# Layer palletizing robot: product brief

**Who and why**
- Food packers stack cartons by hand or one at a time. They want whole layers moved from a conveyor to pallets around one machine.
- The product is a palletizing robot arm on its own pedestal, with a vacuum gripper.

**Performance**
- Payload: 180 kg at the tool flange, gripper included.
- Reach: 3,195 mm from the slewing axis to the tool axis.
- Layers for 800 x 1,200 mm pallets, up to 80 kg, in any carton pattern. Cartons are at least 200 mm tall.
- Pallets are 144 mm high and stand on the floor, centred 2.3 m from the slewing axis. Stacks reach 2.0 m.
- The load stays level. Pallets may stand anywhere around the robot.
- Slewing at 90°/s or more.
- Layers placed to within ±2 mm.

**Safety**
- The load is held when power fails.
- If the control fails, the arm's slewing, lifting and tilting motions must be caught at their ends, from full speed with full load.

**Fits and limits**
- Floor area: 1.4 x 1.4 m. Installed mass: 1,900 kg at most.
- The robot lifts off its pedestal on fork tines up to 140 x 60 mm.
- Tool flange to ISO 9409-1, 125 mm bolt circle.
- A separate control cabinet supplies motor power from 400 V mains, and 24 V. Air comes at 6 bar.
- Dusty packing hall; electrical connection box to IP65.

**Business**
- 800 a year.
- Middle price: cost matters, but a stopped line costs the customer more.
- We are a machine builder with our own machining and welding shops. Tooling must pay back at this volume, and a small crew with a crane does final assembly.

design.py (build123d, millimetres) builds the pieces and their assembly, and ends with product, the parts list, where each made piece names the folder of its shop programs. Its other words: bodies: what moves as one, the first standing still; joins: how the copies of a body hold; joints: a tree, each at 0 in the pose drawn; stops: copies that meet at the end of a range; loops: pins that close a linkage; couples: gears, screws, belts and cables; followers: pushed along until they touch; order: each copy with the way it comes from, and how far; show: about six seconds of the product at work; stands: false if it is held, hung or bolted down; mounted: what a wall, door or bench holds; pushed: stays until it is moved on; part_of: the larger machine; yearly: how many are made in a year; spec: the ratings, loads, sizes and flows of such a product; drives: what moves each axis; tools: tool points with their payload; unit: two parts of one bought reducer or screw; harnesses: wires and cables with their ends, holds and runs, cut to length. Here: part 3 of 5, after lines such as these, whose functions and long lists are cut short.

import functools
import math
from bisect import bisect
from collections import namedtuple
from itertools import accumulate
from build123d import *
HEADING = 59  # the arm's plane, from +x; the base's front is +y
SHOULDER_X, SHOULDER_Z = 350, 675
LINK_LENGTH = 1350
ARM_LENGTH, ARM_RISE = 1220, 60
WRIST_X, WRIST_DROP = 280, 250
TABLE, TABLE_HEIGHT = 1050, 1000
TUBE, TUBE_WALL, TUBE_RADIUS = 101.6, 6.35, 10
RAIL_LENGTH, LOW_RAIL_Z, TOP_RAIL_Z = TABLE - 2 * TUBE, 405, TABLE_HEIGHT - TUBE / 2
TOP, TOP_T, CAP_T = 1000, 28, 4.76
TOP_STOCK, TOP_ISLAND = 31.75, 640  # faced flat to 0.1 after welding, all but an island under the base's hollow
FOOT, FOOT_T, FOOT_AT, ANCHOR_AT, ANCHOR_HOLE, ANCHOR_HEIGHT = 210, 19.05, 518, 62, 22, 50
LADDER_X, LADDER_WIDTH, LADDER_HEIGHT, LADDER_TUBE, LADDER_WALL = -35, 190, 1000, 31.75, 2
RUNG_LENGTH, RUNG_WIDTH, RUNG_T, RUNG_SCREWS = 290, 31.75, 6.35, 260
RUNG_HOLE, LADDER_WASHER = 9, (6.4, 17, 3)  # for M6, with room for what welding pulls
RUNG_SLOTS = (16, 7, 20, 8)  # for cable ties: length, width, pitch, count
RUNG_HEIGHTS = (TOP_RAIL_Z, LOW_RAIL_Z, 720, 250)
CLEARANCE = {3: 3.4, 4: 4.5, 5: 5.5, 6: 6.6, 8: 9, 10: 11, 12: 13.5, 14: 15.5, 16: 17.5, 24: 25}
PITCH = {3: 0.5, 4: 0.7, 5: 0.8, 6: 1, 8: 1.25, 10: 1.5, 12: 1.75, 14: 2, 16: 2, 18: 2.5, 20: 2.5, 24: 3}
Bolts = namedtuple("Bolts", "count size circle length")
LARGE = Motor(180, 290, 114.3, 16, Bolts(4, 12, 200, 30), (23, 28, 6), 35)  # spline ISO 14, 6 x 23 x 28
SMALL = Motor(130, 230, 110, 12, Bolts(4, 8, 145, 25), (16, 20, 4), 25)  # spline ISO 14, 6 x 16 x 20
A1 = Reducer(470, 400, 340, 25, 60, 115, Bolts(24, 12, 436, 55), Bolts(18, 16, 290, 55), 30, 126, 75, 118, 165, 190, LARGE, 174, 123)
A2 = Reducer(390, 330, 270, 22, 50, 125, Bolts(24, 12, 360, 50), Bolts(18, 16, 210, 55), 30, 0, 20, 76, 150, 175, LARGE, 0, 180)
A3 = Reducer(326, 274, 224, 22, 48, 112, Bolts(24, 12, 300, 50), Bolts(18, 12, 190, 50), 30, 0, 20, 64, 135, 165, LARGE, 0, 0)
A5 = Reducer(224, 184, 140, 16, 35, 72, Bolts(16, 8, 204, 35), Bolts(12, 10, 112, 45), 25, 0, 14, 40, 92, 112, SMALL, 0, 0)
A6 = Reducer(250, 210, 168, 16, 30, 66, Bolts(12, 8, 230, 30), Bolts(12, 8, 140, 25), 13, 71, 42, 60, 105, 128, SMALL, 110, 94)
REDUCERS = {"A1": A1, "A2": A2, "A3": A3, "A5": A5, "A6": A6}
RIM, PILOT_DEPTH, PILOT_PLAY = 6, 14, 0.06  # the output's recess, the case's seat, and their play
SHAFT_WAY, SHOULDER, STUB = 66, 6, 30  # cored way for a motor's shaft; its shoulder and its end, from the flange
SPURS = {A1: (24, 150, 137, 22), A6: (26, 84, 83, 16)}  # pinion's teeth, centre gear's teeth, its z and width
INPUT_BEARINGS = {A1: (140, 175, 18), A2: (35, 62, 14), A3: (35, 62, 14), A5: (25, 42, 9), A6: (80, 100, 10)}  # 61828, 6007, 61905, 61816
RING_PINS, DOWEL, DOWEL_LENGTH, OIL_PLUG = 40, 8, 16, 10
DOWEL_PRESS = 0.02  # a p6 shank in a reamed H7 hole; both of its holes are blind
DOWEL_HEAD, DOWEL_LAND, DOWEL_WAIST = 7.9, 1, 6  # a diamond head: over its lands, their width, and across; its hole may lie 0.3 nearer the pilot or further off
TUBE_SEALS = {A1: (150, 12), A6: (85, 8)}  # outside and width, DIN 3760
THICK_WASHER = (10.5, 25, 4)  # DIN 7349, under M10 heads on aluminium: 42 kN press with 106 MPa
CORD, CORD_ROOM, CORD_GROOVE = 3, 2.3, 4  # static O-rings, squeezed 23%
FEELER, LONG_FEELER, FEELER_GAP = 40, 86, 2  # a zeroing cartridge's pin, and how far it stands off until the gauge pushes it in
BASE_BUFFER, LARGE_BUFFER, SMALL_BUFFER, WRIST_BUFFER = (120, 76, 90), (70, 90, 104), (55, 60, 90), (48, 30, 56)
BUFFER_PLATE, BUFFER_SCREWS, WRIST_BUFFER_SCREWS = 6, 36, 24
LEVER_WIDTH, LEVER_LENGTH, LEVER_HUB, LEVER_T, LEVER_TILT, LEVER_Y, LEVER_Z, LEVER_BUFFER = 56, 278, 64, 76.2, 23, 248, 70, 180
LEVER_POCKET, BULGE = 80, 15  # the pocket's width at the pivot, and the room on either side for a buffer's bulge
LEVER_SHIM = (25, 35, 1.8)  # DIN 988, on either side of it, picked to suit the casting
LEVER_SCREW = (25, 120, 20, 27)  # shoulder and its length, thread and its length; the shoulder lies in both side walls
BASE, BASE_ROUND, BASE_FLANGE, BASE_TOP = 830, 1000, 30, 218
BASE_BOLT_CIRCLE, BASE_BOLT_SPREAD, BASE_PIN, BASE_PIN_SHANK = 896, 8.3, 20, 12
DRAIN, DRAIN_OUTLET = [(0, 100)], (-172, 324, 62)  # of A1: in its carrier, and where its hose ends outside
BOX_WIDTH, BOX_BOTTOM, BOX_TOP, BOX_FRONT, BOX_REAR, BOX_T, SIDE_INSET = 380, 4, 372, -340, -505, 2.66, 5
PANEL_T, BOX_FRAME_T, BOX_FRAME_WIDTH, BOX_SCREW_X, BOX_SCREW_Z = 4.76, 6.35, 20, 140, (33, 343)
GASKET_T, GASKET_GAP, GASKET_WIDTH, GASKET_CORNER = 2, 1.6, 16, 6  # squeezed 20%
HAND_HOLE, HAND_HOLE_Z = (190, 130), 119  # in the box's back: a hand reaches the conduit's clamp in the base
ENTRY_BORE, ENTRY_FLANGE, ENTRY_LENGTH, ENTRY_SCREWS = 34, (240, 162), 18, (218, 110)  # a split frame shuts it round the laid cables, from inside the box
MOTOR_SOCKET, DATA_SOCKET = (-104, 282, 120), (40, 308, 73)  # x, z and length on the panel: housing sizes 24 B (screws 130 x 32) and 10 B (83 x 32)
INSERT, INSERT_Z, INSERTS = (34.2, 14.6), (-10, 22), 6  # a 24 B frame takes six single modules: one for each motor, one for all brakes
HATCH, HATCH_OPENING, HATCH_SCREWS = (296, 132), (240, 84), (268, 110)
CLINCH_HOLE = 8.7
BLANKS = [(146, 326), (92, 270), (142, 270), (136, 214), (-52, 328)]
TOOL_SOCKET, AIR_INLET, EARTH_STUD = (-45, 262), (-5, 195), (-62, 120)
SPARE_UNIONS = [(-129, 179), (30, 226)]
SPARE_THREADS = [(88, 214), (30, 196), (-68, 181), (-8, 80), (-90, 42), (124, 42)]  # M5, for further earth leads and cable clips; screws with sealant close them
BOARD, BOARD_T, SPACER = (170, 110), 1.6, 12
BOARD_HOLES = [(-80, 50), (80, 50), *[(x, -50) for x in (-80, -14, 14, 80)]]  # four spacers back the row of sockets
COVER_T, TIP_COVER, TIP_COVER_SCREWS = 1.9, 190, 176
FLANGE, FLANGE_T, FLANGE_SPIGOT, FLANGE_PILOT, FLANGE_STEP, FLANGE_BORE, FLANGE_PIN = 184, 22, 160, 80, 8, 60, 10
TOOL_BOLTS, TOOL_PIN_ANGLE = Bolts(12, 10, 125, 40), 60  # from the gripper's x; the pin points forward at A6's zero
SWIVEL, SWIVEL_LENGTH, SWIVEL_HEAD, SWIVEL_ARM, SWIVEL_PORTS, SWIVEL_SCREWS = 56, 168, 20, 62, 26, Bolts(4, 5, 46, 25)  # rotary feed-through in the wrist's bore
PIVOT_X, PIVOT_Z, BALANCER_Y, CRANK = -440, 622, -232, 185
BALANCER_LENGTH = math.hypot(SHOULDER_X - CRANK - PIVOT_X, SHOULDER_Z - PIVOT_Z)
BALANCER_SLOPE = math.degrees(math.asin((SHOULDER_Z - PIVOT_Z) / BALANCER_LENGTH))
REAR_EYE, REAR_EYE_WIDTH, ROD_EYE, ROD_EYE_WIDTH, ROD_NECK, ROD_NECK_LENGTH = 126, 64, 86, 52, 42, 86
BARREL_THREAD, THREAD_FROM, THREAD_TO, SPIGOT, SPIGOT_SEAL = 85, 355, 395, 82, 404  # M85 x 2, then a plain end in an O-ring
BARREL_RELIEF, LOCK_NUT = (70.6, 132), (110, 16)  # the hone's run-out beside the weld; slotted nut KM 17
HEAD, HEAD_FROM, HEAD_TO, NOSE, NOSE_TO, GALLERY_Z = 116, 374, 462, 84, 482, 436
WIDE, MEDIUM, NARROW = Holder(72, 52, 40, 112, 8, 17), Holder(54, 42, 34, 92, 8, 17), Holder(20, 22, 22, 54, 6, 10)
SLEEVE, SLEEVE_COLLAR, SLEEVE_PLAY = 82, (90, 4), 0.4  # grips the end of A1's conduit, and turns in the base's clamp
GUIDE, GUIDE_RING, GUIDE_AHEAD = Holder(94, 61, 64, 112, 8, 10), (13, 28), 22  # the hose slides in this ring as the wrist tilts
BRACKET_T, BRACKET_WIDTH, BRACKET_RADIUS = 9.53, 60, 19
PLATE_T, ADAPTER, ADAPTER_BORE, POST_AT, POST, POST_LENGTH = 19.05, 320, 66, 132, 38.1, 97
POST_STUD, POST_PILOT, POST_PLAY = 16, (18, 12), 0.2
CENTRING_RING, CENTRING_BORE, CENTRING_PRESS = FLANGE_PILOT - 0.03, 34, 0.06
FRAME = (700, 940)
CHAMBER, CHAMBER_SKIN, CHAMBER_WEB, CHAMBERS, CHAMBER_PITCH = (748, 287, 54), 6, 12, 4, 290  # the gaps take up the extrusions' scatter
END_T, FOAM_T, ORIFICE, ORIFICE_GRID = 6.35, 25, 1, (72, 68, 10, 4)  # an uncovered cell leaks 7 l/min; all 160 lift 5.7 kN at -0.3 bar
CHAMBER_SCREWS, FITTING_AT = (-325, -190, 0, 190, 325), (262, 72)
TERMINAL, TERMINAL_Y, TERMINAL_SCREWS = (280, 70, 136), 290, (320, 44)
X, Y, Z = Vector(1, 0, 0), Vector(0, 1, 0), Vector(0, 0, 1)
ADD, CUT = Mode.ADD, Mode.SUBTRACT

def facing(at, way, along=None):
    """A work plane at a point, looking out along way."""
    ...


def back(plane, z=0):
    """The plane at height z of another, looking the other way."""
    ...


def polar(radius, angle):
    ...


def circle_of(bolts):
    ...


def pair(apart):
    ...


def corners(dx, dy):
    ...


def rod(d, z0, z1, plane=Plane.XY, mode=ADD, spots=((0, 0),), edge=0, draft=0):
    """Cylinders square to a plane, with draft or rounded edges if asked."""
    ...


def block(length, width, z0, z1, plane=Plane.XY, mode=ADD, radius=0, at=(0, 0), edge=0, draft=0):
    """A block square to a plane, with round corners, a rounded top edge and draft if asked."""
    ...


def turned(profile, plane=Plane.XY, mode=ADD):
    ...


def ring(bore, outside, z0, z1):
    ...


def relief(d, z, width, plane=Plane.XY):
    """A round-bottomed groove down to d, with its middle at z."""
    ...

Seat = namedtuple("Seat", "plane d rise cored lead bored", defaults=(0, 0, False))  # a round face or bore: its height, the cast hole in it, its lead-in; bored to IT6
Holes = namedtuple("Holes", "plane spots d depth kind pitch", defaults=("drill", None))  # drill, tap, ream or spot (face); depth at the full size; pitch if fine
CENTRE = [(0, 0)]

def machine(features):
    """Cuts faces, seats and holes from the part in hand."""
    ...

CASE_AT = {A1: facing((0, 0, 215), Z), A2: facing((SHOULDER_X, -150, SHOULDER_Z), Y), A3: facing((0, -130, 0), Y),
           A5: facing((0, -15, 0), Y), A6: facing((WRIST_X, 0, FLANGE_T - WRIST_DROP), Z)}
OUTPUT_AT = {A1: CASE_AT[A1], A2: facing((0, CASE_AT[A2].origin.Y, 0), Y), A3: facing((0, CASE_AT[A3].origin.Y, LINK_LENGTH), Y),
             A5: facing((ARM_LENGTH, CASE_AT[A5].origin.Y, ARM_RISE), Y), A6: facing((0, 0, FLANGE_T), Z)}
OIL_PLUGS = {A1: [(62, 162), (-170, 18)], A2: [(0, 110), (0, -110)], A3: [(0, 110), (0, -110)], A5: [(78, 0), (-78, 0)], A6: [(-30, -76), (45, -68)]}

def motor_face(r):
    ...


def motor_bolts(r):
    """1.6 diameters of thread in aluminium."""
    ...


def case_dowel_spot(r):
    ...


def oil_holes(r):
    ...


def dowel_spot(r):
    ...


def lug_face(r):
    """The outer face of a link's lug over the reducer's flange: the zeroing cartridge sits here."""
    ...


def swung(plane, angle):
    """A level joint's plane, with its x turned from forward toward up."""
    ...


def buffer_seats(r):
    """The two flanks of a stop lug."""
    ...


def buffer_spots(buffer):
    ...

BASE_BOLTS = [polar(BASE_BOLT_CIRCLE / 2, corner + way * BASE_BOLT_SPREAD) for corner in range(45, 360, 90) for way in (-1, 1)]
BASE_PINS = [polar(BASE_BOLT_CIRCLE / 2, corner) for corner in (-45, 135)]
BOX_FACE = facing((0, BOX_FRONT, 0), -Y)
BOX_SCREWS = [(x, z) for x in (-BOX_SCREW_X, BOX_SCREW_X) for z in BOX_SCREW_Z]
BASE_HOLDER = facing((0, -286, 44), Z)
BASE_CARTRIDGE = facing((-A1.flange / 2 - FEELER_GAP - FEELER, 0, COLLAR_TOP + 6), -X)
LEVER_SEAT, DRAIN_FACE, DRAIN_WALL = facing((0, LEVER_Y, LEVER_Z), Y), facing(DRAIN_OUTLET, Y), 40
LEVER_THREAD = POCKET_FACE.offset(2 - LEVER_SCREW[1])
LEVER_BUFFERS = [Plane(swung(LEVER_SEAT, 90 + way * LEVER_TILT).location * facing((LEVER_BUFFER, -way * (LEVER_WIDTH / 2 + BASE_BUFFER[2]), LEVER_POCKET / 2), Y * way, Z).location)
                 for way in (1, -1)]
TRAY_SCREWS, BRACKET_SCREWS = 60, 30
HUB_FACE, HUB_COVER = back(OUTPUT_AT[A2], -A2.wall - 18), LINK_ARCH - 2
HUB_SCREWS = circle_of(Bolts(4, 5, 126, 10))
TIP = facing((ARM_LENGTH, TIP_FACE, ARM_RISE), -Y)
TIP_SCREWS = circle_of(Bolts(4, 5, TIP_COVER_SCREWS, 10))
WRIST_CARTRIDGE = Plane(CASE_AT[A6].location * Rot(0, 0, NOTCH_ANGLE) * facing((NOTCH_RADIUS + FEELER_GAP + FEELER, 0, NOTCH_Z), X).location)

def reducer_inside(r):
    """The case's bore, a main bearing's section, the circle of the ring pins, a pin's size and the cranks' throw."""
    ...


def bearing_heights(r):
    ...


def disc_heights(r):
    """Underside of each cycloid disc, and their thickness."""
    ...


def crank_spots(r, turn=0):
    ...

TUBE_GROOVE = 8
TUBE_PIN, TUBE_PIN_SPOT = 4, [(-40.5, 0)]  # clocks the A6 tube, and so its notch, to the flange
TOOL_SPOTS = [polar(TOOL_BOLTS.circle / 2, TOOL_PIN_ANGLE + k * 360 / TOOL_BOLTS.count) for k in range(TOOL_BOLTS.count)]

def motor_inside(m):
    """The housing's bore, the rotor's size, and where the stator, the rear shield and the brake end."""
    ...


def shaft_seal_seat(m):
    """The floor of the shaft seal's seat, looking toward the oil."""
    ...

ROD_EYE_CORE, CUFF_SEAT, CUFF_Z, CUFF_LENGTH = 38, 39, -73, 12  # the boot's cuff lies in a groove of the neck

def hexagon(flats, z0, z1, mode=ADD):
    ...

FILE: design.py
def make_gauge():
    with BuildPart() as gauge:
        turned([(0, -10), (12, -10), (12, 8), (58, 8, 4), (58, 32), (50, 32), (50, 28), (0, 28)])
        hexagon(19, 0, 8)
        block(24, 2, 28, 29.5, at=(8, 0))  # pointer
    return gauge.part


def make_nipple(thread=12, flats=19, tip=16, height=34, inside=10):
    """A screw-in fitting: fill valve, breather, bulkhead union or round socket."""
    with BuildPart() as nipple:
        rod(thread, -inside, 0)
        hexagon(flats, 0, 8)
        rod(tip, 6, height, edge=1.5)
    return nipple.part


BOOT_COLLAR, CUFF = NOSE + 6, CUFF_SEAT + 6
BOOT_VENT = 6  # under the first two folds: the boot breathes through them


def make_boot():
    folds, end = [(98 if k % 2 else ROD_NECK + 4, NOSE_TO + 4 * k) for k in range(1, 13)], BALANCER_LENGTH + CUFF_Z
    with BuildPart() as boot:
        turned([(NOSE - 2, HEAD_TO), (NOSE - 2, NOSE_TO), *folds, (ROD_NECK + 1, end), (ROD_NECK + 8, end),
                *[(d + 16, z) for d, z in folds[::-1]], (BOOT_COLLAR, NOSE_TO - 2), (BOOT_COLLAR, HEAD_TO)])
        for d, z in folds[0:4:2]:
            rod(BOOT_VENT, d / 2 - 3, d, facing((0, 0, z), X), CUT)
    return boot.part


def make_boot_clip(d):
    with BuildPart() as clip:
        add(ring(d - 0.6, d + 1, 0, 9))
        rod(8, -10, 10, facing((0, d / 2 + 4, 4.5), X))  # worm
    return clip.part


def make_circlip(groove, thickness):
    with BuildPart() as clip:
        with BuildSketch():
            Circle(groove / 2)
            with Locations((1.2, 0)):
                Circle(groove / 2 - 5, mode=CUT)
            Rectangle(groove, groove / 4, align=(Align.MIN, Align.CENTER), mode=CUT)
            with Locations([polar(groove / 2 - 4.2, angle) for angle in (-20, 20)]):
                Circle(4)
                Circle(1.25, mode=CUT)
        extrude(amount=thickness)
    return clip.part


def make_o_ring(bore, cord):
    with BuildPart() as o_ring:
        Torus((bore + cord) / 2, cord / 2)
    return o_ring.part


# ======== Covers, brackets and the connector box

def make_cover(d, spots):
    with BuildPart() as cover:
        with BuildSketch():
            Circle(d / 2)
            with Locations(spots):
                Circle(CLEARANCE[5] / 2, mode=CUT)
        extrude(amount=COVER_T)
    return cover.part


TRAY_HOLDERS = [(facing((-76, -212, BRACKET_T), Z, Y), WIDE), (facing((-26, -118, BRACKET_T), Z, Y), MEDIUM)]
TRAY_JIG = [Holes(plane, pair(h.screws), h.size, BRACKET_T + 3, "tap") for plane, h in TRAY_HOLDERS]


def make_hose_tray():
    with BuildPart() as tray:
        with BuildSketch() as outline:
            Polygon((-50, 22), (-50, -76), (-100, -140), (-100, -288), (-50, -288), (50, -70), (50, 22), align=None)
            fillet(outline.vertices(), 20)
            with Locations(pair(TRAY_SCREWS)):
                Circle(CLEARANCE[10] / 2, mode=CUT)
        extrude(amount=BRACKET_T)
        machine(TRAY_JIG)
    return tray.part


BRACKET_TOE, BRACKET_HEEL, BRACKET_LENGTH = 16, 58, 264
BRACKET_HOLDER = facing((0, -BRACKET_HEEL, 193), -Y, Z)
BRACKET_JIG = [Holes(BRACKET_HOLDER, pair(WIDE.screws), WIDE.size, BRACKET_T + 3, "tap")]


def make_hose_bracket():
    with BuildPart() as bracket:
        with BuildSketch(Plane.YZ) as profile:
            inner = BRACKET_T - BRACKET_HEEL
            Polygon((BRACKET_TOE, 0), (BRACKET_TOE, BRACKET_T), (inner, BRACKET_T), (inner, BRACKET_LENGTH), (-BRACKET_HEEL, BRACKET_LENGTH), (-BRACKET_HEEL, 0), align=None)
            fillet(profile.vertices().sort_by_distance((-BRACKET_HEEL, 0))[0], BRACKET_RADIUS + BRACKET_T)
            fillet(profile.vertices().sort_by_distance((inner, BRACKET_T))[0], BRACKET_RADIUS)
        extrude(amount=BRACKET_WIDTH / 2, both=True)
        rod(CLEARANCE[8], 0, BRACKET_T, mode=CUT, spots=pair(BRACKET_SCREWS))
        machine(BRACKET_JIG)
    return bracket.part


PANEL_FACE = facing((0, BOX_REAR - PANEL_T, 0), -Y)
BOX_HEIGHT, BOX_MIDDLE, BOX_DEPTH = BOX_TOP - BOX_BOTTOM, (BOX_TOP + BOX_BOTTOM) / 2, BOX_FRONT - BOX_REAR - GASKET_GAP - BOX_FRAME_T

FRAME_HOLES = [(i * (BOX_WIDTH - BOX_FRAME_WIDTH) / 4, j * (BOX_HEIGHT - BOX_FRAME_WIDTH) / 2) for i in range(-2, 3) for j in (-1, 0, 1) if j or abs(i) == 2]
PANEL_SCREWS = [(x, y + BOX_MIDDLE) for x, y in FRAME_HOLES]
BOX_FRAME_JIG = [Holes(Plane.XY.offset(BOX_FRAME_T), FRAME_HOLES, 5, BOX_FRAME_T + 2, "tap")]
HATCH_NUTS = Holes(back(Plane.XY), corners(*HATCH_SCREWS) + [(0, y) for y, _ in pair(HATCH_SCREWS[1])], CLINCH_HOLE, BOX_T + 1)
PANEL_GASKET = (BOX_WIDTH, BOX_HEIGHT), (BOX_WIDTH - 2 * GASKET_WIDTH, BOX_HEIGHT - 2 * GASKET_WIDTH), FRAME_HOLES, 5
HATCH_GASKET = HATCH, HATCH_OPENING, HATCH_NUTS.spots, 6
ENTRY_AT, ENTRY_WAY = facing((0, BOX_FRONT - BOX_T, HAND_HOLE_Z), -Y), (0, BASE_HOLDER.origin.Z + WIDE.height - HAND_HOLE_Z)
ENTRY_NUTS = Holes(back(ENTRY_AT, -BOX_T), corners(*ENTRY_SCREWS) + pair(ENTRY_SCREWS[0]), CLINCH_HOLE, BOX_T + 1)
BOARD_AT = facing((80, BOX_FRONT - SPACER, 272), -Y)  # upright on the box's back
BOX_BACK_JIG = [Holes(back(BOARD_AT, -SPACER), [(x, -y) for x, y in BOARD_HOLES], 4.2, BOX_T + 1, "ream"), ENTRY_NUTS]


def box_back_holes():
    with BuildSketch() as holes:
        with Locations(BOX_SCREWS):
            Circle(CLEARANCE[6] / 2)
        with Locations((0, HAND_HOLE_Z)):
            RectangleRounded(*HAND_HOLE, 16)
    return holes.sketch


def make_box_back():
    with BuildPart() as box:
        with BuildSketch(Plane.YZ):  # floor, back and roof
            with Locations((BOX_FRONT - BOX_DEPTH, BOX_MIDDLE)):
                RectangleRounded(2 * BOX_DEPTH, BOX_HEIGHT, 2 * BOX_T)
                RectangleRounded(2 * (BOX_DEPTH - BOX_T), BOX_HEIGHT - 2 * BOX_T, BOX_T, mode=CUT)
                Rectangle(2 * BOX_DEPTH, BOX_HEIGHT, align=(Align.MAX, Align.CENTER), mode=CUT)
        extrude(amount=BOX_WIDTH / 2, both=True)
        extrude(BOX_FACE * box_back_holes(), amount=BOX_T, mode=CUT)
        machine(BOX_BACK_JIG)
    return box.part


def make_box_side(hatch):
    with BuildPart() as side:
        with BuildSketch() as outline:
            Rectangle(BOX_HEIGHT - 2 * BOX_T, BOX_DEPTH - BOX_T)
            fillet(outline.vertices().group_by(Axis.Y)[0], BOX_T)
            if hatch:
                RectangleRounded(*HATCH_OPENING, 10, mode=CUT)
        extrude(amount=BOX_T)
        machine([HATCH_NUTS] * hatch)
    return side.part


def make_box_frame():
    with BuildPart() as frame:
        with BuildSketch():
            RectangleRounded(BOX_WIDTH, BOX_HEIGHT, 2)
            RectangleRounded(BOX_WIDTH - 2 * BOX_FRAME_WIDTH, BOX_HEIGHT - 2 * BOX_FRAME_WIDTH, 6, mode=CUT)
        extrude(amount=BOX_FRAME_T)
        machine(BOX_FRAME_JIG)
    return frame.part


def make_gasket(outside, inside, spots, size):
    with BuildPart() as gasket:
        with BuildSketch():
            RectangleRounded(*outside, GASKET_CORNER)
            RectangleRounded(*inside, GASKET_CORNER, mode=CUT)
            with Locations(spots):
                Circle(CLEARANCE[size] / 2, mode=CUT)
        extrude(amount=GASKET_T)
    return gasket.part


def make_hatch():
    with BuildPart() as hatch:
        with BuildSketch():
            RectangleRounded(*HATCH, 6)
            with Locations(HATCH_NUTS.spots):
                Circle(CLEARANCE[6] / 2, mode=CUT)
        extrude(amount=BOX_T)
    return hatch.part


def socket_screws(socket):
    return [(socket[0] + x, socket[1] + z) for x, z in corners(32, socket[2] + 10)]


PANEL_TOP = Plane.XY.offset(PANEL_T)
PANEL_JIG = [Holes(PANEL_TOP, BLANKS, 20, PANEL_T + 3, "tap", 1.5), Holes(PANEL_TOP, [TOOL_SOCKET, AIR_INLET, *SPARE_UNIONS], 16, PANEL_T + 3, "tap", 1.5),
             Holes(PANEL_TOP, [EARTH_STUD], 8, PANEL_T + 3, "tap"), Holes(PANEL_TOP, socket_screws(MOTOR_SOCKET) + socket_screws(DATA_SOCKET), 4, PANEL_T + 2, "tap"),
             Holes(PANEL_TOP, SPARE_THREADS, 5, PANEL_T + 2, "tap")]


def make_connector_panel():
    with BuildPart() as panel:
        with BuildSketch():
            with Locations((0, BOX_MIDDLE)):
                RectangleRounded(BOX_WIDTH, BOX_HEIGHT, 4)
            with Locations(PANEL_SCREWS):
                Circle(CLEARANCE[5] / 2, mode=CUT)
            for x, z, length in (MOTOR_SOCKET, DATA_SOCKET):
                with Locations((x, z)):
                    RectangleRounded(36, length - 11, 3, mode=CUT)
        extrude(amount=PANEL_T)
        machine(PANEL_JIG)
    return panel.part


def make_cable_entry():
    with BuildPart() as entry:
        block(*ENTRY_FLANGE, 0, ENTRY_LENGTH, radius=8)
        rod(ENTRY_BORE, 0, ENTRY_LENGTH, mode=CUT, spots=[ENTRY_WAY])  # its inserts have a hole for each line
        rod(CLEARANCE[6], 0, ENTRY_LENGTH, mode=CUT, spots=ENTRY_NUTS.spots)
    return entry.part


def make_resolver_board():
    with BuildPart() as board:
        with BuildSketch():
            Rectangle(*BOARD)
            with Locations(BOARD_HOLES):
                Circle(1.6, mode=CUT)
        extrude(amount=BOARD_T)
    return board.part


def make_panel_socket(length, inserts=0):
    with BuildPart() as socket:
        block(44, length + 20, 0, 4, radius=4)
        block(43, length, 4, 26, radius=5)
        block(34, length - 13, -16, 38, radius=3)
        for width, apart, z0, z1 in ((3, 44.8, 6, 10), (1.2, 46.6, 6, 50), (1.8, 46, 44.1, 46)):  # locking clips: root, spring and barb
            for spot in corners(apart, length - 30):
                block(width, 12, z0, z1, at=spot)
        rod(CLEARANCE[4], 0, 4, mode=CUT, spots=corners(32, length + 10))
        if inserts:
            block(INSERT[0], inserts * INSERT[1], -16, INSERT_Z[1], mode=CUT)
            block(40, length, -16, INSERT_Z[0], mode=CUT)
    return socket.part


def make_motor_insert():
    with BuildPart() as insert:
        block(INSERT[0], INSERT[1] - 0.2, *INSERT_Z)
    return insert.part


def hood_gland(length, height):
    """Where the cable leaves a hood."""
    return facing((0, -length / 2 - 26, 27 + height / 2), -Y)


def make_hood_plug(length, height, gland):
    with BuildPart() as plug:
        block(42.6, length, 26, 26 + height, radius=6, edge=4)
        for spot in corners(42.6, length - 30):  # studs for the clips
            block(2.6, 8, 36, 44, at=spot)
        block(34.2, length - 12.8, 26, 39, mode=CUT, radius=3)
        rod(gland, -30, 0, hood_gland(length, height), edge=2)
    return plug.part


def make_hose_holder(h, tapped=False):
    outside = h.screws - 2 * h.size
    with BuildPart() as holder:
        block(h.screws + 2.5 * h.size, h.width - 2, 0, h.foot, radius=5)
        rod(outside, -h.width / 2, h.width / 2, facing((0, 0, h.height), Y), edge=2)
        block(h.width / 2, h.width - 8, h.height, h.height + outside / 2 + 5, radius=2)  # latch
        rod(h.bore, -h.width, h.width, facing((0, 0, h.height), Y), CUT)
        rod(h.size if tapped else CLEARANCE[h.size], 0, h.foot, mode=CUT, spots=pair(h.screws))
    return holder.part


def make_conduit_sleeve():
    (collar, width), neck, half = SLEEVE_COLLAR, SLEEVE - SLEEVE_PLAY, (WIDE.width + SLEEVE_PLAY) / 2
    with BuildPart() as sleeve:
        turned([(WIDE.bore, -half - width), (collar, -half - width), (collar, -half), (neck, -half), (neck, half), (collar, half), (collar, half + width), (WIDE.bore, half + width)])
    return sleeve.part


def make_hose_guide():
    with BuildPart() as guide:
        block(GUIDE.screws + 2.5 * GUIDE.size, GUIDE.width, 0, GUIDE.foot, radius=5, at=(0, -GUIDE_AHEAD))
        with BuildSketch(Plane.XY.offset(GUIDE.height)):
            with Locations(((GUIDE.bore + GUIDE_RING[0]) / 2, -GUIDE_AHEAD)):
                Ellipse(GUIDE_RING[0] / 2, GUIDE_RING[1] / 2)
        revolve(axis=Axis((0, 0, GUIDE.height), Y))
        rod(CLEARANCE[GUIDE.size], 0, GUIDE.foot, mode=CUT, spots=pair(GUIDE.screws))
    return guide.part


def make_buffer_plate(buffer):
    with BuildPart() as plate:
        block(buffer[1], buffer[0], 0, BUFFER_PLATE, radius=4)
        rod(CLEARANCE[6], 0, BUFFER_PLATE, mode=CUT, spots=buffer_spots(buffer))
    return plate.part


def make_buffer_pad(buffer):
    with BuildPart() as pad:
        block(buffer[1], buffer[0], BUFFER_PLATE, buffer[2], radius=4, edge=3)
        rod(11, BUFFER_PLATE, buffer[2], mode=CUT, spots=buffer_spots(buffer))
    return pad.part


def make_shoulder_screw(shoulder, length, thread, thread_length):
    with BuildPart() as screw:
        turned([(0, -thread_length), (thread, -thread_length), (thread, 0), (shoulder - PILOT_PLAY, 0), (shoulder - PILOT_PLAY, length), (36, length), (36, length + 18, 1.5), (0, length + 18)])
        hexagon(12, length + 9, length + 18, CUT)
    return screw.part


def make_cartridge(feeler):
    with BuildPart() as cartridge:
        turned([(0, -feeler), (6, 3 - feeler), (6, -16), (10, -16), (10, 0), (14, 0), (14, 8, 2), (0, 8)])
        hexagon(17, 0, 4)
    return cartridge.part


def make_screw_plug(thread, head, height, length):
    with BuildPart() as plug:
        turned([(0, -length), (thread, -length), (thread, 0), (head, 0), (head, height, 1.5), (0, height)])
        hexagon(thread / 2, height - 4, height, CUT)
    return plug.part


# ======== Pedestal and cable ladder

def make_tube(length, size=TUBE, wall=TUBE_WALL, radius=TUBE_RADIUS):
    with BuildPart() as tube:
        with BuildSketch():
            RectangleRounded(size, size, radius)
            RectangleRounded(size - 2 * wall, size - 2 * wall, radius - wall, mode=CUT)
        extrude(amount=length)
    return tube.part


VENT = [Holes(facing((-TUBE / 2, 0, RAIL_LENGTH / 2), -X), CENTRE, 6, TUBE_WALL + 1)]  # lets the air out in welding
REAR_RAIL_JIG = [*VENT, Holes(facing((0, -TUBE / 2, RAIL_LENGTH / 2 - LADDER_X), -Y, Z), pair(RUNG_SCREWS), 6, TUBE_WALL + 3, "tap")]


def make_frame_tube(length, holes):
    with BuildPart() as tube:
        add(make_tube(length))
        machine(holes)
    return tube.part


def make_leg_cap():
    with BuildPart() as cap:
        with BuildSketch():
            RectangleRounded(TUBE, TUBE, TUBE_RADIUS)
        extrude(amount=CAP_T)
    return cap.part


ANCHORS = corners(2 * ANCHOR_AT, 2 * ANCHOR_AT)[1:]


def make_foot():
    with BuildPart() as foot:
        with BuildSketch():
            RectangleRounded(FOOT, FOOT, 5)
            with Locations(ANCHORS):
                Circle(ANCHOR_HOLE / 2, mode=CUT)
        extrude(amount=FOOT_T)
    return foot.part


TOP_TOOLING = [Holes(Plane.XY.offset(TOP_STOCK), circle_of(Bolts(8, 6, TOP_ISLAND - 80, 0)), CLEARANCE[6], TOP_STOCK + 1)]  # hold the table on the machine, and drain the base
TOP_JIG = [Holes(Plane.XY.offset(TOP_T), BASE_BOLTS, 24, TOP_T + 6, "tap"), Holes(Plane.XY.offset(TOP_T), BASE_PINS, BASE_PIN_SHANK, TOP_T + 1, "ream")]


def make_top_plate():
    with BuildPart() as plate:
        with BuildSketch():
            RectangleRounded(TOP, TOP, 6)
        extrude(amount=TOP_T)
        rod(TOP_ISLAND, TOP_T, TOP_STOCK)
        machine(TOP_TOOLING + TOP_JIG)
    return plate.part


def make_rung():
    with BuildPart() as rung:
        with BuildSketch():
            RectangleRounded(RUNG_LENGTH, RUNG_WIDTH, 6)
            with Locations(pair(RUNG_SCREWS)):
                Circle(RUNG_HOLE / 2, mode=CUT)
            with GridLocations(RUNG_SLOTS[2], 0, RUNG_SLOTS[3], 1):
                SlotOverall(*RUNG_SLOTS[:2], rotation=90, mode=CUT)
        extrude(amount=RUNG_T)
    return rung.part


def make_ladder_cap():
    with BuildPart() as cap:
        block(LADDER_TUBE + 8, LADDER_TUBE + 8, 0, 40, radius=7, edge=5)
        block(LADDER_TUBE - 2 * LADDER_WALL, LADDER_TUBE - 2 * LADDER_WALL, -16, 0, radius=LADDER_WALL)
    return cap.part


# ======== Gripper

POSTS = corners(2 * POST_AT, 2 * POST_AT)
CHAMBER_YS = [(k - (CHAMBERS - 1) / 2) * CHAMBER_PITCH for k in range(CHAMBERS)]
WEB_YS = (-(CHAMBER[1] - CHAMBER_WEB) / 2, 0, (CHAMBER[1] - CHAMBER_WEB) / 2)
ORIFICES = [((i - (ORIFICE_GRID[2] - 1) / 2) * ORIFICE_GRID[0], (j - (ORIFICE_GRID[3] - 1) / 2) * ORIFICE_GRID[1]) for i in range(ORIFICE_GRID[2]) for j in range(ORIFICE_GRID[3])]
FED_PORTS = [(way * FITTING_AT[0], way * FITTING_AT[1]) for way in (-1, 1)]
SPARE_PORTS = [(x, way * FITTING_AT[1]) for way in (-1, 1) for x in (-way * FITTING_AT[0] - 24, -way * FITTING_AT[0] + 24)]
TERMINAL_SPOTS = [(x, y + way * TERMINAL_Y) for way in (-1, 1) for x, y in corners(*TERMINAL_SCREWS)]
FRAME_SCREWS = [(x, y) for y in CHAMBER_YS for x in CHAMBER_SCREWS]
END_SCREWS = [(y + web, 0) for y in CHAMBER_YS for web in WEB_YS]
MANIFOLD, MANIFOLD_SCREWS, SENSOR_AT, SENSOR_SCREWS = (90, 70, 36), corners(110, 50), 60, 22
ADAPTER_JIG = [Holes(Plane.XY.offset(PLATE_T), TOOL_SPOTS[1:], CLEARANCE[TOOL_BOLTS.size], PLATE_T + 1), Holes(Plane.XY.offset(PLATE_T), POSTS, POST_PILOT[0], PLATE_T + 1)]
ADAPTER_CUTS = [Seat(Plane.XY.offset(PLATE_T - FLANGE_STEP), CENTRING_RING - CENTRING_PRESS, FLANGE_STEP, ADAPTER_BORE, 0.5, True), Holes(Plane.XY.offset(PLATE_T), TOOL_SPOTS[:1], FLANGE_PIN, 11, "ream")]
ADAPTER_TOOLING = [Holes(Plane.XY.offset(PLATE_T), corners(180, 180), 6.6, PLATE_T + 1)]  # hold the plate on the machine
CENTRING_HEIGHT = 2 * FLANGE_STEP - 0.5
CENTRING_JIG = [Holes(Plane.XY.offset(CENTRING_HEIGHT), circle_of(SWIVEL_SCREWS), CLEARANCE[SWIVEL_SCREWS.size], CENTRING_HEIGHT + 1)]
FRAME_JIG = [Holes(Plane.XY.offset(PLATE_T), POSTS, POST_STUD, PLATE_T + 4, "tap"), Holes(Plane.XY.offset(PLATE_T), FRAME_SCREWS, CLEARANCE[6], PLATE_T + 1),
             Holes(Plane.XY.offset(PLATE_T), TERMINAL_SPOTS + MANIFOLD_SCREWS, 6, PLATE_T + 2, "tap")]
CHAMBER_JIG = [Holes(back(Plane.XY, -CHAMBER[2] / 2), ORIFICES, ORIFICE, CHAMBER_SKIN + 1),
               Holes(Plane.XY.offset(CHAMBER[2] / 2), [(x, 0) for x in CHAMBER_SCREWS], 6, 18, "tap"),
               Holes(Plane.XY.offset(CHAMBER[2] / 2), FED_PORTS + SPARE_PORTS, 12, CHAMBER_SKIN + 3, "tap", 1.5),
               *[Holes(facing(X * way * CHAMBER[0] / 2, X * way), [(y, 0) for y in WEB_YS], 5, 12, "tap") for way in (-1, 1)]]
END_JIG = [Holes(Plane.XY.offset(END_T), END_SCREWS, CLEARANCE[5], END_T + 1)]
END_TOOLING = [END_JIG[0]._replace(spots=END_SCREWS[1::len(WEB_YS)])]  # the holes over the middle webs hold the plate on the machine
SENSOR_END_JIG = [*END_JIG, Holes(facing((SENSOR_AT, 0, END_T), Z), pair(SENSOR_SCREWS), 4, END_T + 2, "tap")]
POST_STUDS, POST_NECK = (18.5, 39), (13, 4)  # into the frame, and through the adapter; their round reliefs


def make_adapter_plate():
    with BuildPart() as plate:
        with BuildSketch():
            RectangleRounded(ADAPTER, ADAPTER, ADAPTER / 2 - POST_AT)
            Circle(ADAPTER_BORE / 2, mode=CUT)
        extrude(amount=PLATE_T)
        machine(ADAPTER_JIG + ADAPTER_TOOLING + ADAPTER_CUTS)
    return plate.part


def make_centring_ring():
    with BuildPart() as spigot:
        turned([(CENTRING_BORE, 0), (CENTRING_RING - 1, 0), (CENTRING_RING, 1), (CENTRING_RING, CENTRING_HEIGHT - 1), (CENTRING_RING - 1, CENTRING_HEIGHT), (CENTRING_BORE, CENTRING_HEIGHT)])
        machine(CENTRING_JIG)
    return spigot.part


def make_swivel_rotor():
    with BuildPart() as rotor:
        rod(SWIVEL, 0, SWIVEL_LENGTH, edge=1)
        rod(SWIVEL / 2, SWIVEL_LENGTH, SWIVEL_LENGTH + SWIVEL_HEAD / 2)
        rod(SWIVEL_SCREWS.size, 0, 12, mode=CUT, spots=circle_of(SWIVEL_SCREWS))
    return rotor.part


def make_swivel_head():
    with BuildPart() as head:
        rod(SWIVEL, 0, SWIVEL_HEAD)
        block(SWIVEL_ARM + 10, 20, 0, 2, radius=6, at=(SWIVEL_ARM / 2 + 5, 0))  # springy torque arm
        rod(SWIVEL / 2 + PILOT_PLAY, 0, SWIVEL_HEAD / 2, mode=CUT)
        rod(CLEARANCE[6], 0, 2, mode=CUT, spots=[(SWIVEL_ARM, 0)])
    return head.part


def make_post():
    with BuildPart() as post:
        hexagon(POST, 0, POST_LENGTH)
        (neck, width), (pilot, pilot_length) = POST_NECK, POST_PILOT
        rod(pilot - POST_PLAY, POST_LENGTH, POST_LENGTH + pilot_length)
        for length, end in ((POST_STUDS[0], back(Plane.XY)), (POST_STUDS[1] - pilot_length, Plane.XY.offset(POST_LENGTH + pilot_length))):
            turned([(0, 0), (neck + width, 0), (POST_STUD, 0.5), (POST_STUD, length - 1.5), (POST_STUD - 3, length), (0, length)], end)
            relief(neck, width / 2, width, end)
    return post.part


def make_gripper_frame():
    with BuildPart() as frame:
        with BuildSketch():
            RectangleRounded(*FRAME, 20)
            with GridLocations(2 * FITTING_AT[0], CHAMBER_PITCH, 2, 3):  # windows
                RectangleRounded(110, 220, 20, mode=CUT)
            with GridLocations(0, 2 * CHAMBER_PITCH, 1, 2):
                RectangleRounded(230, 220, 20, mode=CUT)
        extrude(amount=PLATE_T)
        machine(FRAME_JIG)
    return frame.part


def chamber_section():
    _, width, height = CHAMBER
    with BuildSketch() as profile:
        RectangleRounded(width, height, 1)
        with Locations(pair((width - CHAMBER_WEB) / 2)):
            RectangleRounded((width - 3 * CHAMBER_WEB) / 2, height - 2 * CHAMBER_SKIN, 4, mode=CUT)
    return profile.sketch


def make_vacuum_chamber():
    with BuildPart() as chamber:
        extrude(Plane.YZ * chamber_section(), amount=CHAMBER[0] / 2, both=True)
        machine(CHAMBER_JIG)
    return chamber.part


def make_end_plate(holes):
    with BuildPart() as plate:
        with BuildSketch():
            RectangleRounded(CHAMBERS * CHAMBER_PITCH, CHAMBER[2], 2)
        extrude(amount=END_T)
        machine(holes)
    return plate.part


def make_foam_mat():
    with BuildPart() as mat:
        with BuildSketch():
            Rectangle(CHAMBER[0] + 2 * END_T, CHAMBER_PITCH)
            with Locations(ORIFICES):  # suction cells
                SlotOverall(46, 30, mode=CUT)
        extrude(amount=FOAM_T)
    return mat.part


def terminal_outlet(way, k):
    return facing((way * (TERMINAL[0] / 2 + 12), 36 * k - 18, TERMINAL[2] - 22), X * way)


def make_ejector_terminal():
    length, width, height = TERMINAL
    with BuildPart() as terminal:
        block(TERMINAL_SCREWS[0] + 20, width, 0, 8, radius=4)
        block(length, width - 2, 8, 36)
        for x in range(-108, 109, 24):  # valves
            block(20, width - 8, 36, 84, at=(x, 0))
        block(length - 40, 20, 36, height - 40)
        block(length, width - 6, height - 42, height - 4, radius=3)
        rod(20, height - 6, height, spots=[(x, 0) for x in range(-120, 121, 30)])
        rod(22, -width / 2 - 8, width / 2 + 8, Plane.XZ, spots=[(x, height - 22) for x in range(-105, 106, 30)])  # ejectors and silencers
        for way in (-1, 1):
            for k in (0, 1):
                rod(18, -14, 0, terminal_outlet(way, k))
        rod(CLEARANCE[6], 0, 8, mode=CUT, spots=corners(*TERMINAL_SCREWS))
    return terminal.part


def make_manifold():
    with BuildPart() as manifold:
        block(MANIFOLD[0] + 40, MANIFOLD[1], 0, 8, radius=4)
        block(MANIFOLD[0], MANIFOLD[1] - 2, 8, MANIFOLD[2], radius=3)
        rod(CLEARANCE[6], 0, 8, mode=CUT, spots=MANIFOLD_SCREWS)
    return manifold.part


def make_elbow():
    with BuildPart() as elbow:
        rod(12, -6, 0)
        hexagon(19, 0, 8)
        rod(20, 6, 46, edge=4)
        rod(18, 0, 28, facing((0, 0, 33), X))
        rod(8, -6, 38, mode=CUT)
        rod(7, 0, 28, facing((0, 0, 33), X), CUT)
    return elbow.part


def make_sensor():
    with BuildPart() as sensor:
        block(34, 34, 0, 14, radius=2)
        rod(CLEARANCE[4], 0, 14, mode=CUT, spots=pair(SENSOR_SCREWS))
    return sensor.part


# ======== Standard parts

CAP_HEADS = {3: (5.5, 2.5), 4: (7, 3), 5: (8.5, 4), 6: (10, 5), 8: (13, 6), 10: (16, 8), 12: (18, 10), 16: (24, 14)}  # ISO 4762: head, key
HEX_HEADS = {24: (36, 15)}  # ISO 4017: flats, height


@functools.cache
def make_cap_screw(size, length):
    head, key = CAP_HEADS[size]
    with BuildPart() as screw:
        turned([(0, -length), (size, -length), (size, 0), (head, 0), (head, 0.9 * size), (0.88 * head, size), (0, size)])
        hexagon(key, 0.45 * size, size, CUT)
    return screw.part


def make_hex_bolt(size, length):
    with BuildPart() as bolt:
        rod(size, -length, 0)
        hexagon(HEX_HEADS[size][0], 0, HEX_HEADS[size][1])
    return bolt.part


def make_nut(size, flats, height, insert=0):
    with BuildPart() as nut:
        hexagon(flats, 0, height)
        if insert:
            rod(flats - 1.5, height, height + insert)
        rod(size, 0, height + insert, mode=CUT)
    return nut.part


def make_clinch_nut():
    with BuildPart() as nut:
        turned([(6, -0.9), (CLINCH_HOLE, -0.9), (CLINCH_HOLE, 0), (11, 0), (11, 4), (6, 4)])
    return nut.part


def make_locating_pin(flattened):
    """DIN 6321. The flattened one takes up the error in the distance between the two."""
    with BuildPart() as pin:
        turned([(0, 0), (BASE_PIN, 0), (BASE_PIN, 19), (BASE_PIN - 3, 25), (0, 25)])
        if flattened:
            with BuildSketch():
                Polygon((9, 0), (0, 12.5), (-9, 0), (0, -12.5), align=None)
            extrude(amount=25, mode=Mode.INTERSECT)
        rod(BASE_PIN_SHANK, -9, 0)
    return pin.part


def make_dowel(d, length):
    with BuildPart() as dowel:
        turned([(0, 0), (0.8 * d, 0), (d, 0.1 * d), (d, length - 0.1 * d), (0.8 * d, length), (0, length)])
    return dowel.part


def make_diamond_dowel():
    """Its round half is pressed into the link. The head clocks the reducer by two lands, and is relieved along x, toward the pilot that centres it."""
    with BuildPart() as dowel:
        add(make_dowel(DOWEL + DOWEL_PRESS, DOWEL_LENGTH))
        with BuildSketch() as head:
            with BuildLine():
                land = math.sqrt(DOWEL_HEAD ** 2 - DOWEL_LAND ** 2) / 2
                Polyline((DOWEL_LAND / 2, land), (DOWEL_WAIST / 2, 0), (DOWEL_LAND / 2, -land))
                mirror(about=Plane.YZ)
                for way in (-1, 1):
                    ThreePointArc((-DOWEL_LAND / 2, way * land), (0, way * DOWEL_HEAD / 2), (DOWEL_LAND / 2, way * land))
            make_face()
        with BuildSketch(Plane.XY.offset(DOWEL_LENGTH)):
            Circle(DOWEL)
            add(head.sketch, mode=CUT)
        extrude(amount=-DOWEL_LENGTH / 2 - 0.5, mode=CUT)
    return dowel.part


# ======== Where everything sits

def about(angle):
    return Rot(0, 0, angle)


def on(frame, plane, spots=CENTRE, z=0):
    """Places on a work plane of a frame."""
    return [frame * plane.location * Pos(x, y, z) for x, y in spots]


FLOOR = Location()
BASE_FRAME = Pos(0, 0, TABLE_HEIGHT + TOP_T)
COLUMN = BASE_FRAME * about(HEADING)
LINK = COLUMN * Pos(SHOULDER_X, 0, SHOULDER_Z)
ARM = LINK * Pos(0, 0, LINK_LENGTH)
WRIST = ARM * Pos(ARM_LENGTH, 0, ARM_RISE)
TOOL = WRIST * Pos(WRIST_X, 0, -WRIST_DROP) * about(-HEADING)
BALANCER = COLUMN * Pos(PIVOT_X, BALANCER_Y, PIVOT_Z) * Rot(0, 90 - BALANCER_SLOPE, 0)
ROD_EYE_AT = BALANCER * Pos(0, 0, BALANCER_LENGTH)
FRAMES = {"base": BASE_FRAME, "column": COLUMN, "link arm": LINK, "forearm": ARM, "wrist": WRIST, "flange": TOOL}
CASE_BODY = {"A1": "column", "A2": "column", "A3": "forearm", "A5": "wrist", "A6": "wrist"}
OUTPUT_BODY = {"A1": "base", "A2": "link arm", "A3": "link arm", "A5": "forearm", "A6": "flange"}
WHITE, BLACK = "#f3f1ec paint", "#1b1b1e paint"
STEEL, STRONG_STEEL, IRON, LIGHT_ALLOY = "mild steel S235", "structural steel S355", "ductile iron", "aluminium 6061-T6"

PIECES, PLACES, BODIES = {}, {}, {"base": []}


def fit(name, what, body, places):
    """Lists copies of a piece on a body, and gives their names."""
    PIECES[name] = what
    first = len(PLACES.setdefault(name, []))
    PLACES[name] += places
    names = [f"{name}-{first + k + 1}" for k in range(len(places))]
    BODIES.setdefault(body, []).extend(names)
    return names


def made(name, material, finish, body, places, **more):
    return fit(name, {"folder": name.lower().replace(" ", "_"), "material": material, "finish": finish, **more}, body, places)


def bought(name, article, body, places, finish=None, material=None, grams=None, **more):
    given = {"finish": finish, "material": material, "grams": grams, **more}
    return fit(name, {"bought": article, **{key: value for key, value in given.items() if value}}, body, places)


def screws(size, length, body, places):
    """Class 10.9; all but those that carry an earth lug get thread-locker."""
    return bought(f"Screw M{size}x{length}", f"ISO4762 M{size}x{length}", body, places, "zinc steel")


def threads(male, d, z0, z1, spots=CENTRE, pitch=None):
    return [{"male": male, "d": d, "pitch": pitch or PITCH[d], "from": [x, y, z0], "to": [x, y, z1]} for x, y in spots]


def point(frame, *at):
    return [round(v, 3) for v in (frame * Pos(*at)).position] if at else [round(v, 3) for v in frame.position]


def way_of(frame, way=Z):
    return [round(v, 6) for v in (frame * Pos(way)).position - frame.position]


def put(copies, frame=FLOOR, way=Z, travel=120):
    """A step of the order: the copies come in from that way of a frame."""
    return {"put": copies, "from": way_of(frame, way), "travel": travel}


def place_of(copy):
    name, _, number = copy.rpartition("-")
    return PLACES[name][int(number) - 1]


def drive_in(copies, travel=70):
    """Steps for copies that come in along their own z, like screws."""
    ways = {}
    for copy in copies:
        ways.setdefault(tuple(way_of(place_of(copy))), []).append(copy)
    return [{"put": alike, "from": list(way), "travel": travel} for way, alike in ways.items()]


def slip_in(copies, frame, lift):
    """Steps for copies that come in sideways, toward a frame's z, and are then lowered."""
    outward = lambda copy: Vector(*tuple(place_of(copy).position - frame.position)[:2]).normalized()
    return [{"put": [copy], "path": [[0, 0, lift], way_of(FLOOR, outward(copy) * 900)]} for copy in copies]


def one_by_one(copies, frame=FLOOR, way=Z, travel=120):
    return [put([copy], frame, way, travel) for copy in copies]


# ---- Pedestal
QUARTERS = [about(angle) for angle in (0, 90, 180, 270)]
LEG_AT = (TABLE - TUBE) / 2
rail_at = lambda turn, z: turn * Pos(RAIL_LENGTH / 2, -LEG_AT, z) * Rot(0, -90, 0)
rung_at = lambda z: facing((LADDER_X, -TABLE / 2, z), -Y)
ladder_feet = [Pos(LADDER_X + x, -TABLE / 2 - RUNG_T - LADDER_TUBE / 2, 0) for x, _ in pair(LADDER_WIDTH)]
anchor_places = [turn * Pos(FOOT_AT + x, FOOT_AT + y, FOOT_T) for turn in QUARTERS for x, y in ANCHORS]
feet = made("Foot", STEEL, WHITE, "base", [turn * Pos(FOOT_AT, FOOT_AT) for turn in QUARTERS])
legs = made("Leg", STEEL, WHITE, "base", [turn * Pos(LEG_AT, LEG_AT, FOOT_T) for turn in QUARTERS])
leg_caps = made("Leg cap", STEEL, WHITE, "base", [turn * Pos(LEG_AT, LEG_AT, TABLE_HEIGHT - CAP_T) for turn in QUARTERS])
rails = (made("Rear rail", STEEL, WHITE, "base", [rail_at(QUARTERS[0], z) for z in (LOW_RAIL_Z, TOP_RAIL_Z)])
         + made("Rail", STEEL, WHITE, "base", [rail_at(turn, z) for turn in QUARTERS[1:] for z in (LOW_RAIL_Z, TOP_RAIL_Z)]))
top_plate = made("Top plate", STEEL, WHITE, "base", [Pos(0, 0, TABLE_HEIGHT)])
anchor_washers = bought("Anchor washer", "ISO7089 M20", "base", anchor_places)
anchors = bought("Anchor stud", "bonded anchor rod M20, down to the floor", "base", [place * Pos(0, 0, -FOOT_T) for place in anchor_places], "zinc steel", "steel", 120,
                 threads=threads(True, 20, 0, ANCHOR_HEIGHT))
anchor_nuts = bought("Anchor nut", "ISO4032 M20", "base", [place * Pos(0, 0, 3) for place in anchor_places])
rungs = made("Rung", STEEL, "zinc steel", "base", [rung_at(z).location for z in RUNG_HEIGHTS])
ladder_rails = made("Ladder rail", STEEL, "zinc steel", "base", ladder_feet)
ladder_caps = bought("Ladder cap", "protective end cap for 32 mm square tube", "base", [foot * Pos(0, 0, LADDER_HEIGHT) for foot in ladder_feet], "#d8202a plastic", "LDPE", 20)
ladder_spots = [place for z in RUNG_HEIGHTS[:2] for place in on(FLOOR, rung_at(z), pair(RUNG_SCREWS), RUNG_T)]
ladder_washers = bought("Ladder washer", "thick washer DIN 7349 {} x {} x {}".format(*LADDER_WASHER), "base", ladder_spots, "zinc steel", "steel", 5)
ladder_screws = screws(6, 16, "base", [place * Pos(0, 0, LADDER_WASHER[2]) for place in ladder_spots])

# ---- Links
base = made("Base", IRON, BLACK, "base", [BASE_FRAME])
column = made("Column", IRON, WHITE, "column", [COLUMN])
link_arm = made("Link arm", IRON, WHITE, "link arm", [LINK])
# The two light links are A356-T6: the foundry solution-treats, quenches and ages them, to 165 MPa yield, before they are machined. The list names only the alloy
forearm = made("Forearm", "aluminium A356", WHITE, "forearm", [ARM])
wrist_frame = made("Wrist frame", "aluminium A356", WHITE, "wrist", [WRIST])
tool_flange = made("Tool flange", "alloy steel 42CrMo4", "blackened steel", "flange", [TOOL])
base_pins = [copy for name, form, spot in zip(("Round base pin", "Flattened base pin"), "BC", BASE_PINS)
             for copy in bought(name, f"locating pin DIN 6321 {form} {BASE_PIN} x 25", "base", [BASE_FRAME * Pos(*spot) * about(-45)], "steel", "steel", 60)]
base_washers = bought("Base washer", "ISO7089 M24", "base", on(BASE_FRAME, Plane.XY, BASE_BOLTS, BASE_FLANGE))
base_bolts = bought("Base bolt", "ISO4017 M24x60", "base", on(BASE_FRAME, Plane.XY, BASE_BOLTS, BASE_FLANGE + 4), "zinc steel")
tip_cover = made("Tip cover", "aluminium 5052-H32", WHITE, "forearm", on(ARM, TIP))
tip_screws = screws(5, 10, "forearm", on(ARM, TIP, TIP_SCREWS, COVER_T))
hub_cover = made("Hub cover", "aluminium 5052-H32", WHITE, "link arm", on(LINK, HUB_FACE))
hub_screws = screws(5, 10, "link arm", on(LINK, HUB_FACE, HUB_SCREWS, COVER_T))

# ---- Drives: the reducer's ratio; rated and peak torque and speed at the joint; kg of the reducer's parts
# Rated is at most 0.85 of motor torque times ratio. Stretched out, weight and payload ask 12.8 kN m of A2: the counterbalance takes 8.5, the drive 4.3.
# A3's reducer bears 12000 N m at peak, but its link bolts slip at 11300: its amplifier is limited to 9000.
Rating = namedtuple("Rating", "ratio rated peak speed case carrier gear crank disc bearing input_bearing")
RATINGS = {"A1": Rating(37, 4900, 11000, 105, 31, 38, 11, 0.9, 8.7, 1.5, 0.9),
           "A2": Rating(250, 6000, 17000, 107, 24, 30, 0.5, 1.4, 6.3, 1.5, 0.15),
           "A3": Rating(236, 5700, 9000, 114, 14, 19, 0.45, 0.9, 3.7, 1, 0.15),
           "A5": Rating(156, 1250, 2700, 173, 5, 4.9, 0.17, 0.28, 1, 0.25, 0.045),
           "A6": Rating(34, 750, 2000, 242, 4.5, 5.3, 2.6, 0.16, 1.2, 0.25, 0.15)}
# The large winding gives 1.59 N m an ampere and 96 V a thousand rpm; above 3600 rpm the amplifier weakens its field. Rated torque holds at low speed.
# Lifting the full load at full speed takes 20 N m of A3's motor: 13 A, and 15 A with the field's share, for under 1.5 s of a cycle.
MOTORS = {LARGE: ("Large", 26, "AC servo motor 400 V 6 kW at 3000 rpm, 28.6 N m and 18 A at standstill, field-weakened up to 4500 rpm, with 24 V brake, resolver, thermistor and oil-tight flange"),
          SMALL: ("Small", 11, "AC servo motor 400 V 3 kW 9.5 N m, up to 4500 rpm, with 24 V brake, resolver, thermistor and oil-tight flange")}
Drive = namedtuple("Drive", "case top reducer motor case_bolts output_bolts motor_bolts dowel case_dowel plugs pinion tube seal washers")


def oil_plugs(body, plane, spots):
    return bought("Oil plug", "magnetic screw plug M10 with sealing ring", body, on(FRAMES[body], plane, spots), "zinc steel", "steel", 14, threads=threads(True, OIL_PLUG, 0, -12))


def thick_washers(body, places):
    return bought("Thick washer", "hardened washer DIN 7349 {} x {} x {}".format(*THICK_WASHER), body, places, "zinc steel", "steel", 13)


def diamond_dowel(body, frame, plane, spot):
    return bought("Dowel", f"hardened locating pin {DOWEL} p6 x {DOWEL_LENGTH}, diamond head {DOWEL_HEAD}", body, on(frame, plane, spot, -DOWEL_LENGTH / 2), "steel", "steel", 5)

def fit_buffers(size, buffer, body, seats):
    """Two buffers with their screws: gives each pad with its plate, and the steps that fit them."""
    article = "polyurethane buffer {} x {} x {}, bonded to a steel plate".format(*buffer)
    places, area = [FRAMES[body] * seat.location for seat in seats], buffer[0] * buffer[1]
    plates = bought(f"{size} buffer plate", article, body, places, WHITE, "steel", round(area * BUFFER_PLATE * 0.0078))
    pads = bought(f"{size} buffer pad", article, body, places, "#eeeadf plastic", "TPU", round(area * (buffer[2] - BUFFER_PLATE) * 0.0012))
    fixing = screws(6, 16, body, [spot for place in places for spot in on(place, Plane.XY, buffer_spots(buffer), BUFFER_PLATE)])
    return list(zip(pads, plates)), drive_in(plates + pads, 30) + drive_in(fixing)


def fit_drive(axis):
    """Reducer, motor and their small parts at one joint."""
    r, rating, fixed, moved = REDUCERS[axis], RATINGS[axis], CASE_BODY[axis], OUTPUT_BODY[axis]
    case, output, top = FRAMES[fixed] * CASE_AT[r].location, FRAMES[moved] * OUTPUT_AT[r].location, FRAMES[fixed] * motor_face(r).location
    m, (size, kg, article), throw, spin = r.motor, MOTORS[r.motor], reducer_inside(r)[4], f"{axis} rotor"
    unit = f"{'hollow ' * bool(r.bore)}cycloidal reducer {r.flange} mm {rating.ratio}:1 with main bearings"
    gearing = lambda name, body, places, mass, finish="steel", material="steel", **more: bought(f"{axis} {name}", unit, body, places, finish, material, round(1000 * mass), **more)
    motor_part = lambda name, body, places, share, finish="steel", material="steel", **more: bought(f"{size} motor {name}", article, body, places, finish, material, round(kg * share), **more)
    phase = r.angle + (180 / SPURS[r][1] if r.bore else 0)
    tapped = threads(False, r.output_bolts.size, 0, r.output_bolts.length - r.wall + 4, circle_of(r.output_bolts)) + threads(False, OIL_PLUG, 0, 15, DRAIN) * (r is A1)
    reducer = (gearing("reducer case", fixed, [case], rating.case, WHITE)
               + gearing("reducer carrier", moved, [output], rating.carrier, threads=tapped)
               + gearing("input gear", f"{axis} centre gear" if r.bore else spin, [case * about(phase)], rating.gear)
               + gearing("crankshaft", moved, on(output, Plane.XY, crank_spots(r)), rating.crank)
               + gearing("cycloid disc", moved, [output * Pos(way * throw, 0, z) for way, z in zip((1, -1), disc_heights(r))], rating.disc)
               + gearing("main bearing", fixed, [case * Pos(0, 0, z) for z in bearing_heights(r)], rating.bearing)
               + gearing("input bearing", moved, [output * Pos(0, 0, r.length - INPUT_BEARINGS[r][2])], rating.input_bearing)
               + gearing("output seal", fixed, [case * Pos(0, 0, RIM + 3)], 0.05, "black rubber", "rubber NBR")
               + gearing("case seal", fixed, [case * Pos(0, 0, r.far + 3 + CORD_GROOVE / 2)], 0.008, "black rubber", "rubber NBR"))
    motor = (motor_part("housing", fixed, [top], 220, BLACK, "aluminium")
             + motor_part("rotor", spin, [top], 250, threads=threads(False, 6, -STUB, -SHOULDER))
             + motor_part("stator", fixed, [top], 380, "copper")
             + motor_part("bearing", fixed, [top * Pos(0, 0, z) for z in (4, motor_inside(m)[3] - 13)], 10)
             + motor_part("brake", fixed, [top], 115) + motor_part("resolver", fixed, [top], 15)
             + motor_part("seal", fixed, [top * Pos(0, 0, 1)], 0.3, "black rubber", "rubber NBR")
             + motor_part("shaft seal", fixed, on(top, shaft_seal_seat(m)), 0.4, "black rubber", "rubber FKM"))
    pinion = tube = seal = washers = []
    under_heads = back(Plane.XY, -r.wall)
    if r.bore:
        underside = top * Pos(0, 0, SPURS[r][2] - 1 - r.deck)
        pinion = (made(f"{axis} pinion", "case-hardening steel 16MnCr5", "steel", spin, [underside])
                  + bought("Pinion washer", "shaft end washer 6.6 x 32 x 3", spin, [underside * Pos(0, 0, -3)], "steel", "steel", 18)
                  + screws(6, 40 if m is LARGE else 35, spin, on(underside, back(Plane.XY, -3))))
        tube = (made(f"{axis} cable tube", STRONG_STEEL, "blackened steel", moved, [output])
                + bought(f"{axis} tube O-ring", f"ORING {r.bore - 5}x{CORD}", moved, [output * Pos(0, 0, TUBE_GROOVE + CORD_GROOVE / 2)], material="rubber NBR"))
        seal = bought(f"{axis} tube seal", "radial shaft seal DIN 3760 {} x {} x {}".format(r.bore - 1, *TUBE_SEALS[r]), fixed, on(case, back(Plane.XY, r.room + TUBE_SEALS[r][1])),  # lip toward the oil
                      "black rubber", "rubber NBR", 40)
    if r is A5:
        washers, under_heads = thick_washers(moved, on(output, under_heads, circle_of(r.output_bolts))), under_heads.offset(THICK_WASHER[2])
    return Drive(case, top, reducer, motor,
                 screws(r.case_bolts.size, r.case_bolts.length, fixed, on(case, back(Plane.XY, r.near), circle_of(r.case_bolts))),
                 screws(r.output_bolts.size, r.output_bolts.length, moved, on(output, under_heads, circle_of(r.output_bolts))),
                 screws(m.bolts.size, motor_bolts(r).length, fixed, on(top, Plane.XY, circle_of(m.bolts), m.flange)),
                 diamond_dowel(moved, output, Plane.XY, dowel_spot(r)),
                 diamond_dowel(fixed, case, back(Plane.XY, r.far), case_dowel_spot(r)),
                 oil_plugs(fixed, oil_holes(r).plane, OIL_PLUGS[r]),
                 pinion, tube, seal, washers)


DRIVES = {axis: fit_drive(axis) for axis in REDUCERS}
fine = lambda d, length: threads(True, d, 0, -length, pitch=1.5)
drain_union = bought("Drain union", "hose union M10 with sealing ring", "base", on(BASE_FRAME, back(OUTPUT_AT[A1]), [(x, -y) for x, y in DRAIN]), "zinc steel", "steel", 40,
                     threads=threads(True, OIL_PLUG, 0, -10))
drain_valve = bought("Drain valve", "bulkhead drain valve M16x1.5 with magnetic cap", "base", on(BASE_FRAME, DRAIN_FACE), "zinc steel", "steel", 90, threads=fine(16, DRAIN_WALL + 6))
tube_pin = bought("Tube pin", f"ISO2338 {TUBE_PIN}x{2 * TUBE_PIN}", "flange", on(TOOL, OUTPUT_AT[A6], TUBE_PIN_SPOT, -2 * TUBE_PIN - 0.2))
cartridges = [copy for name, feeler, seats in (("Zeroing cartridge", FEELER, (("base", BASE_CARTRIDGE), ("link arm", lug_face(A3)), ("forearm", lug_face(A5)), ("wrist", WRIST_CARTRIDGE))),
                                               ("Long zeroing cartridge", LONG_FEELER, (("link arm", lug_face(A2)),))) for body, plane in seats
              for copy in bought(name, f"gauge cartridge M10 x {feeler} with cap", body, on(FRAMES[body], plane), "zinc steel", "steel", 35, threads=threads(True, 10, 0, -16))]

# ---- End stops
LEVER = BASE_FRAME * swung(LEVER_SEAT, 90 + LEVER_TILT).location * Pos(0, 0, (LEVER_POCKET - LEVER_T) / 2)
stop_lever = made("Stop lever", STRONG_STEEL, BLACK, "stop lever", [LEVER])
lever_screw = bought("Lever screw", "shoulder screw {} x {}, M{}".format(*LEVER_SCREW), "base", on(BASE_FRAME, LEVER_THREAD), "blackened steel", "steel", 660,
                     threads=threads(True, LEVER_SCREW[2], 0, -LEVER_SCREW[3]))
lever_shims = bought("Lever shim", "shim washer DIN 988 {} x {} x {}".format(*LEVER_SHIM), "base",
                     on(BASE_FRAME, LEVER_SEAT) + on(BASE_FRAME, back(LEVER_SEAT, LEVER_POCKET)), "steel", "steel", 7)
a1_buffers, A1_BUFFER_STEPS = fit_buffers("Base", BASE_BUFFER, "base", LEVER_BUFFERS)
a2_buffers, A2_BUFFER_STEPS = fit_buffers("Large", LARGE_BUFFER, "link arm", buffer_seats(A2))
a3_buffers, A3_BUFFER_STEPS = fit_buffers("Small", SMALL_BUFFER, "link arm", buffer_seats(A3))
a5_buffers, A5_BUFFER_STEPS = fit_buffers("Wrist", WRIST_BUFFER, "forearm", buffer_seats(A5))

# ---- Counterbalance
# Held by its flats, the rod is drawn to 80 kN in the piston's nut and in its eye, more than the oil's 58. The head is turned square
# to the rear eye and jammed there by its lock nut, which loads the thread as the oil does. The fittings bring their face seals.
cylinder_eye = made("Cylinder eye", "cast steel", BLACK, "cylinder", [BALANCER])
barrel = made("Barrel", STRONG_STEEL, BLACK, "cylinder", [BALANCER], threads=threads(True, BARREL_THREAD, THREAD_FROM, THREAD_TO, pitch=2))
cylinder_head = made("Cylinder head", IRON, BLACK, "cylinder", [BALANCER], threads=threads(False, BARREL_THREAD, HEAD_FROM, THREAD_TO, pitch=2))
lock_nut = bought("Head lock nut", "slotted lock nut DIN 981 KM 17", "cylinder", [BALANCER * Pos(0, 0, HEAD_FROM - LOCK_NUT[1])], "blackened steel", "steel", 450,
                  threads=threads(False, BARREL_THREAD, 0, LOCK_NUT[1], pitch=2))
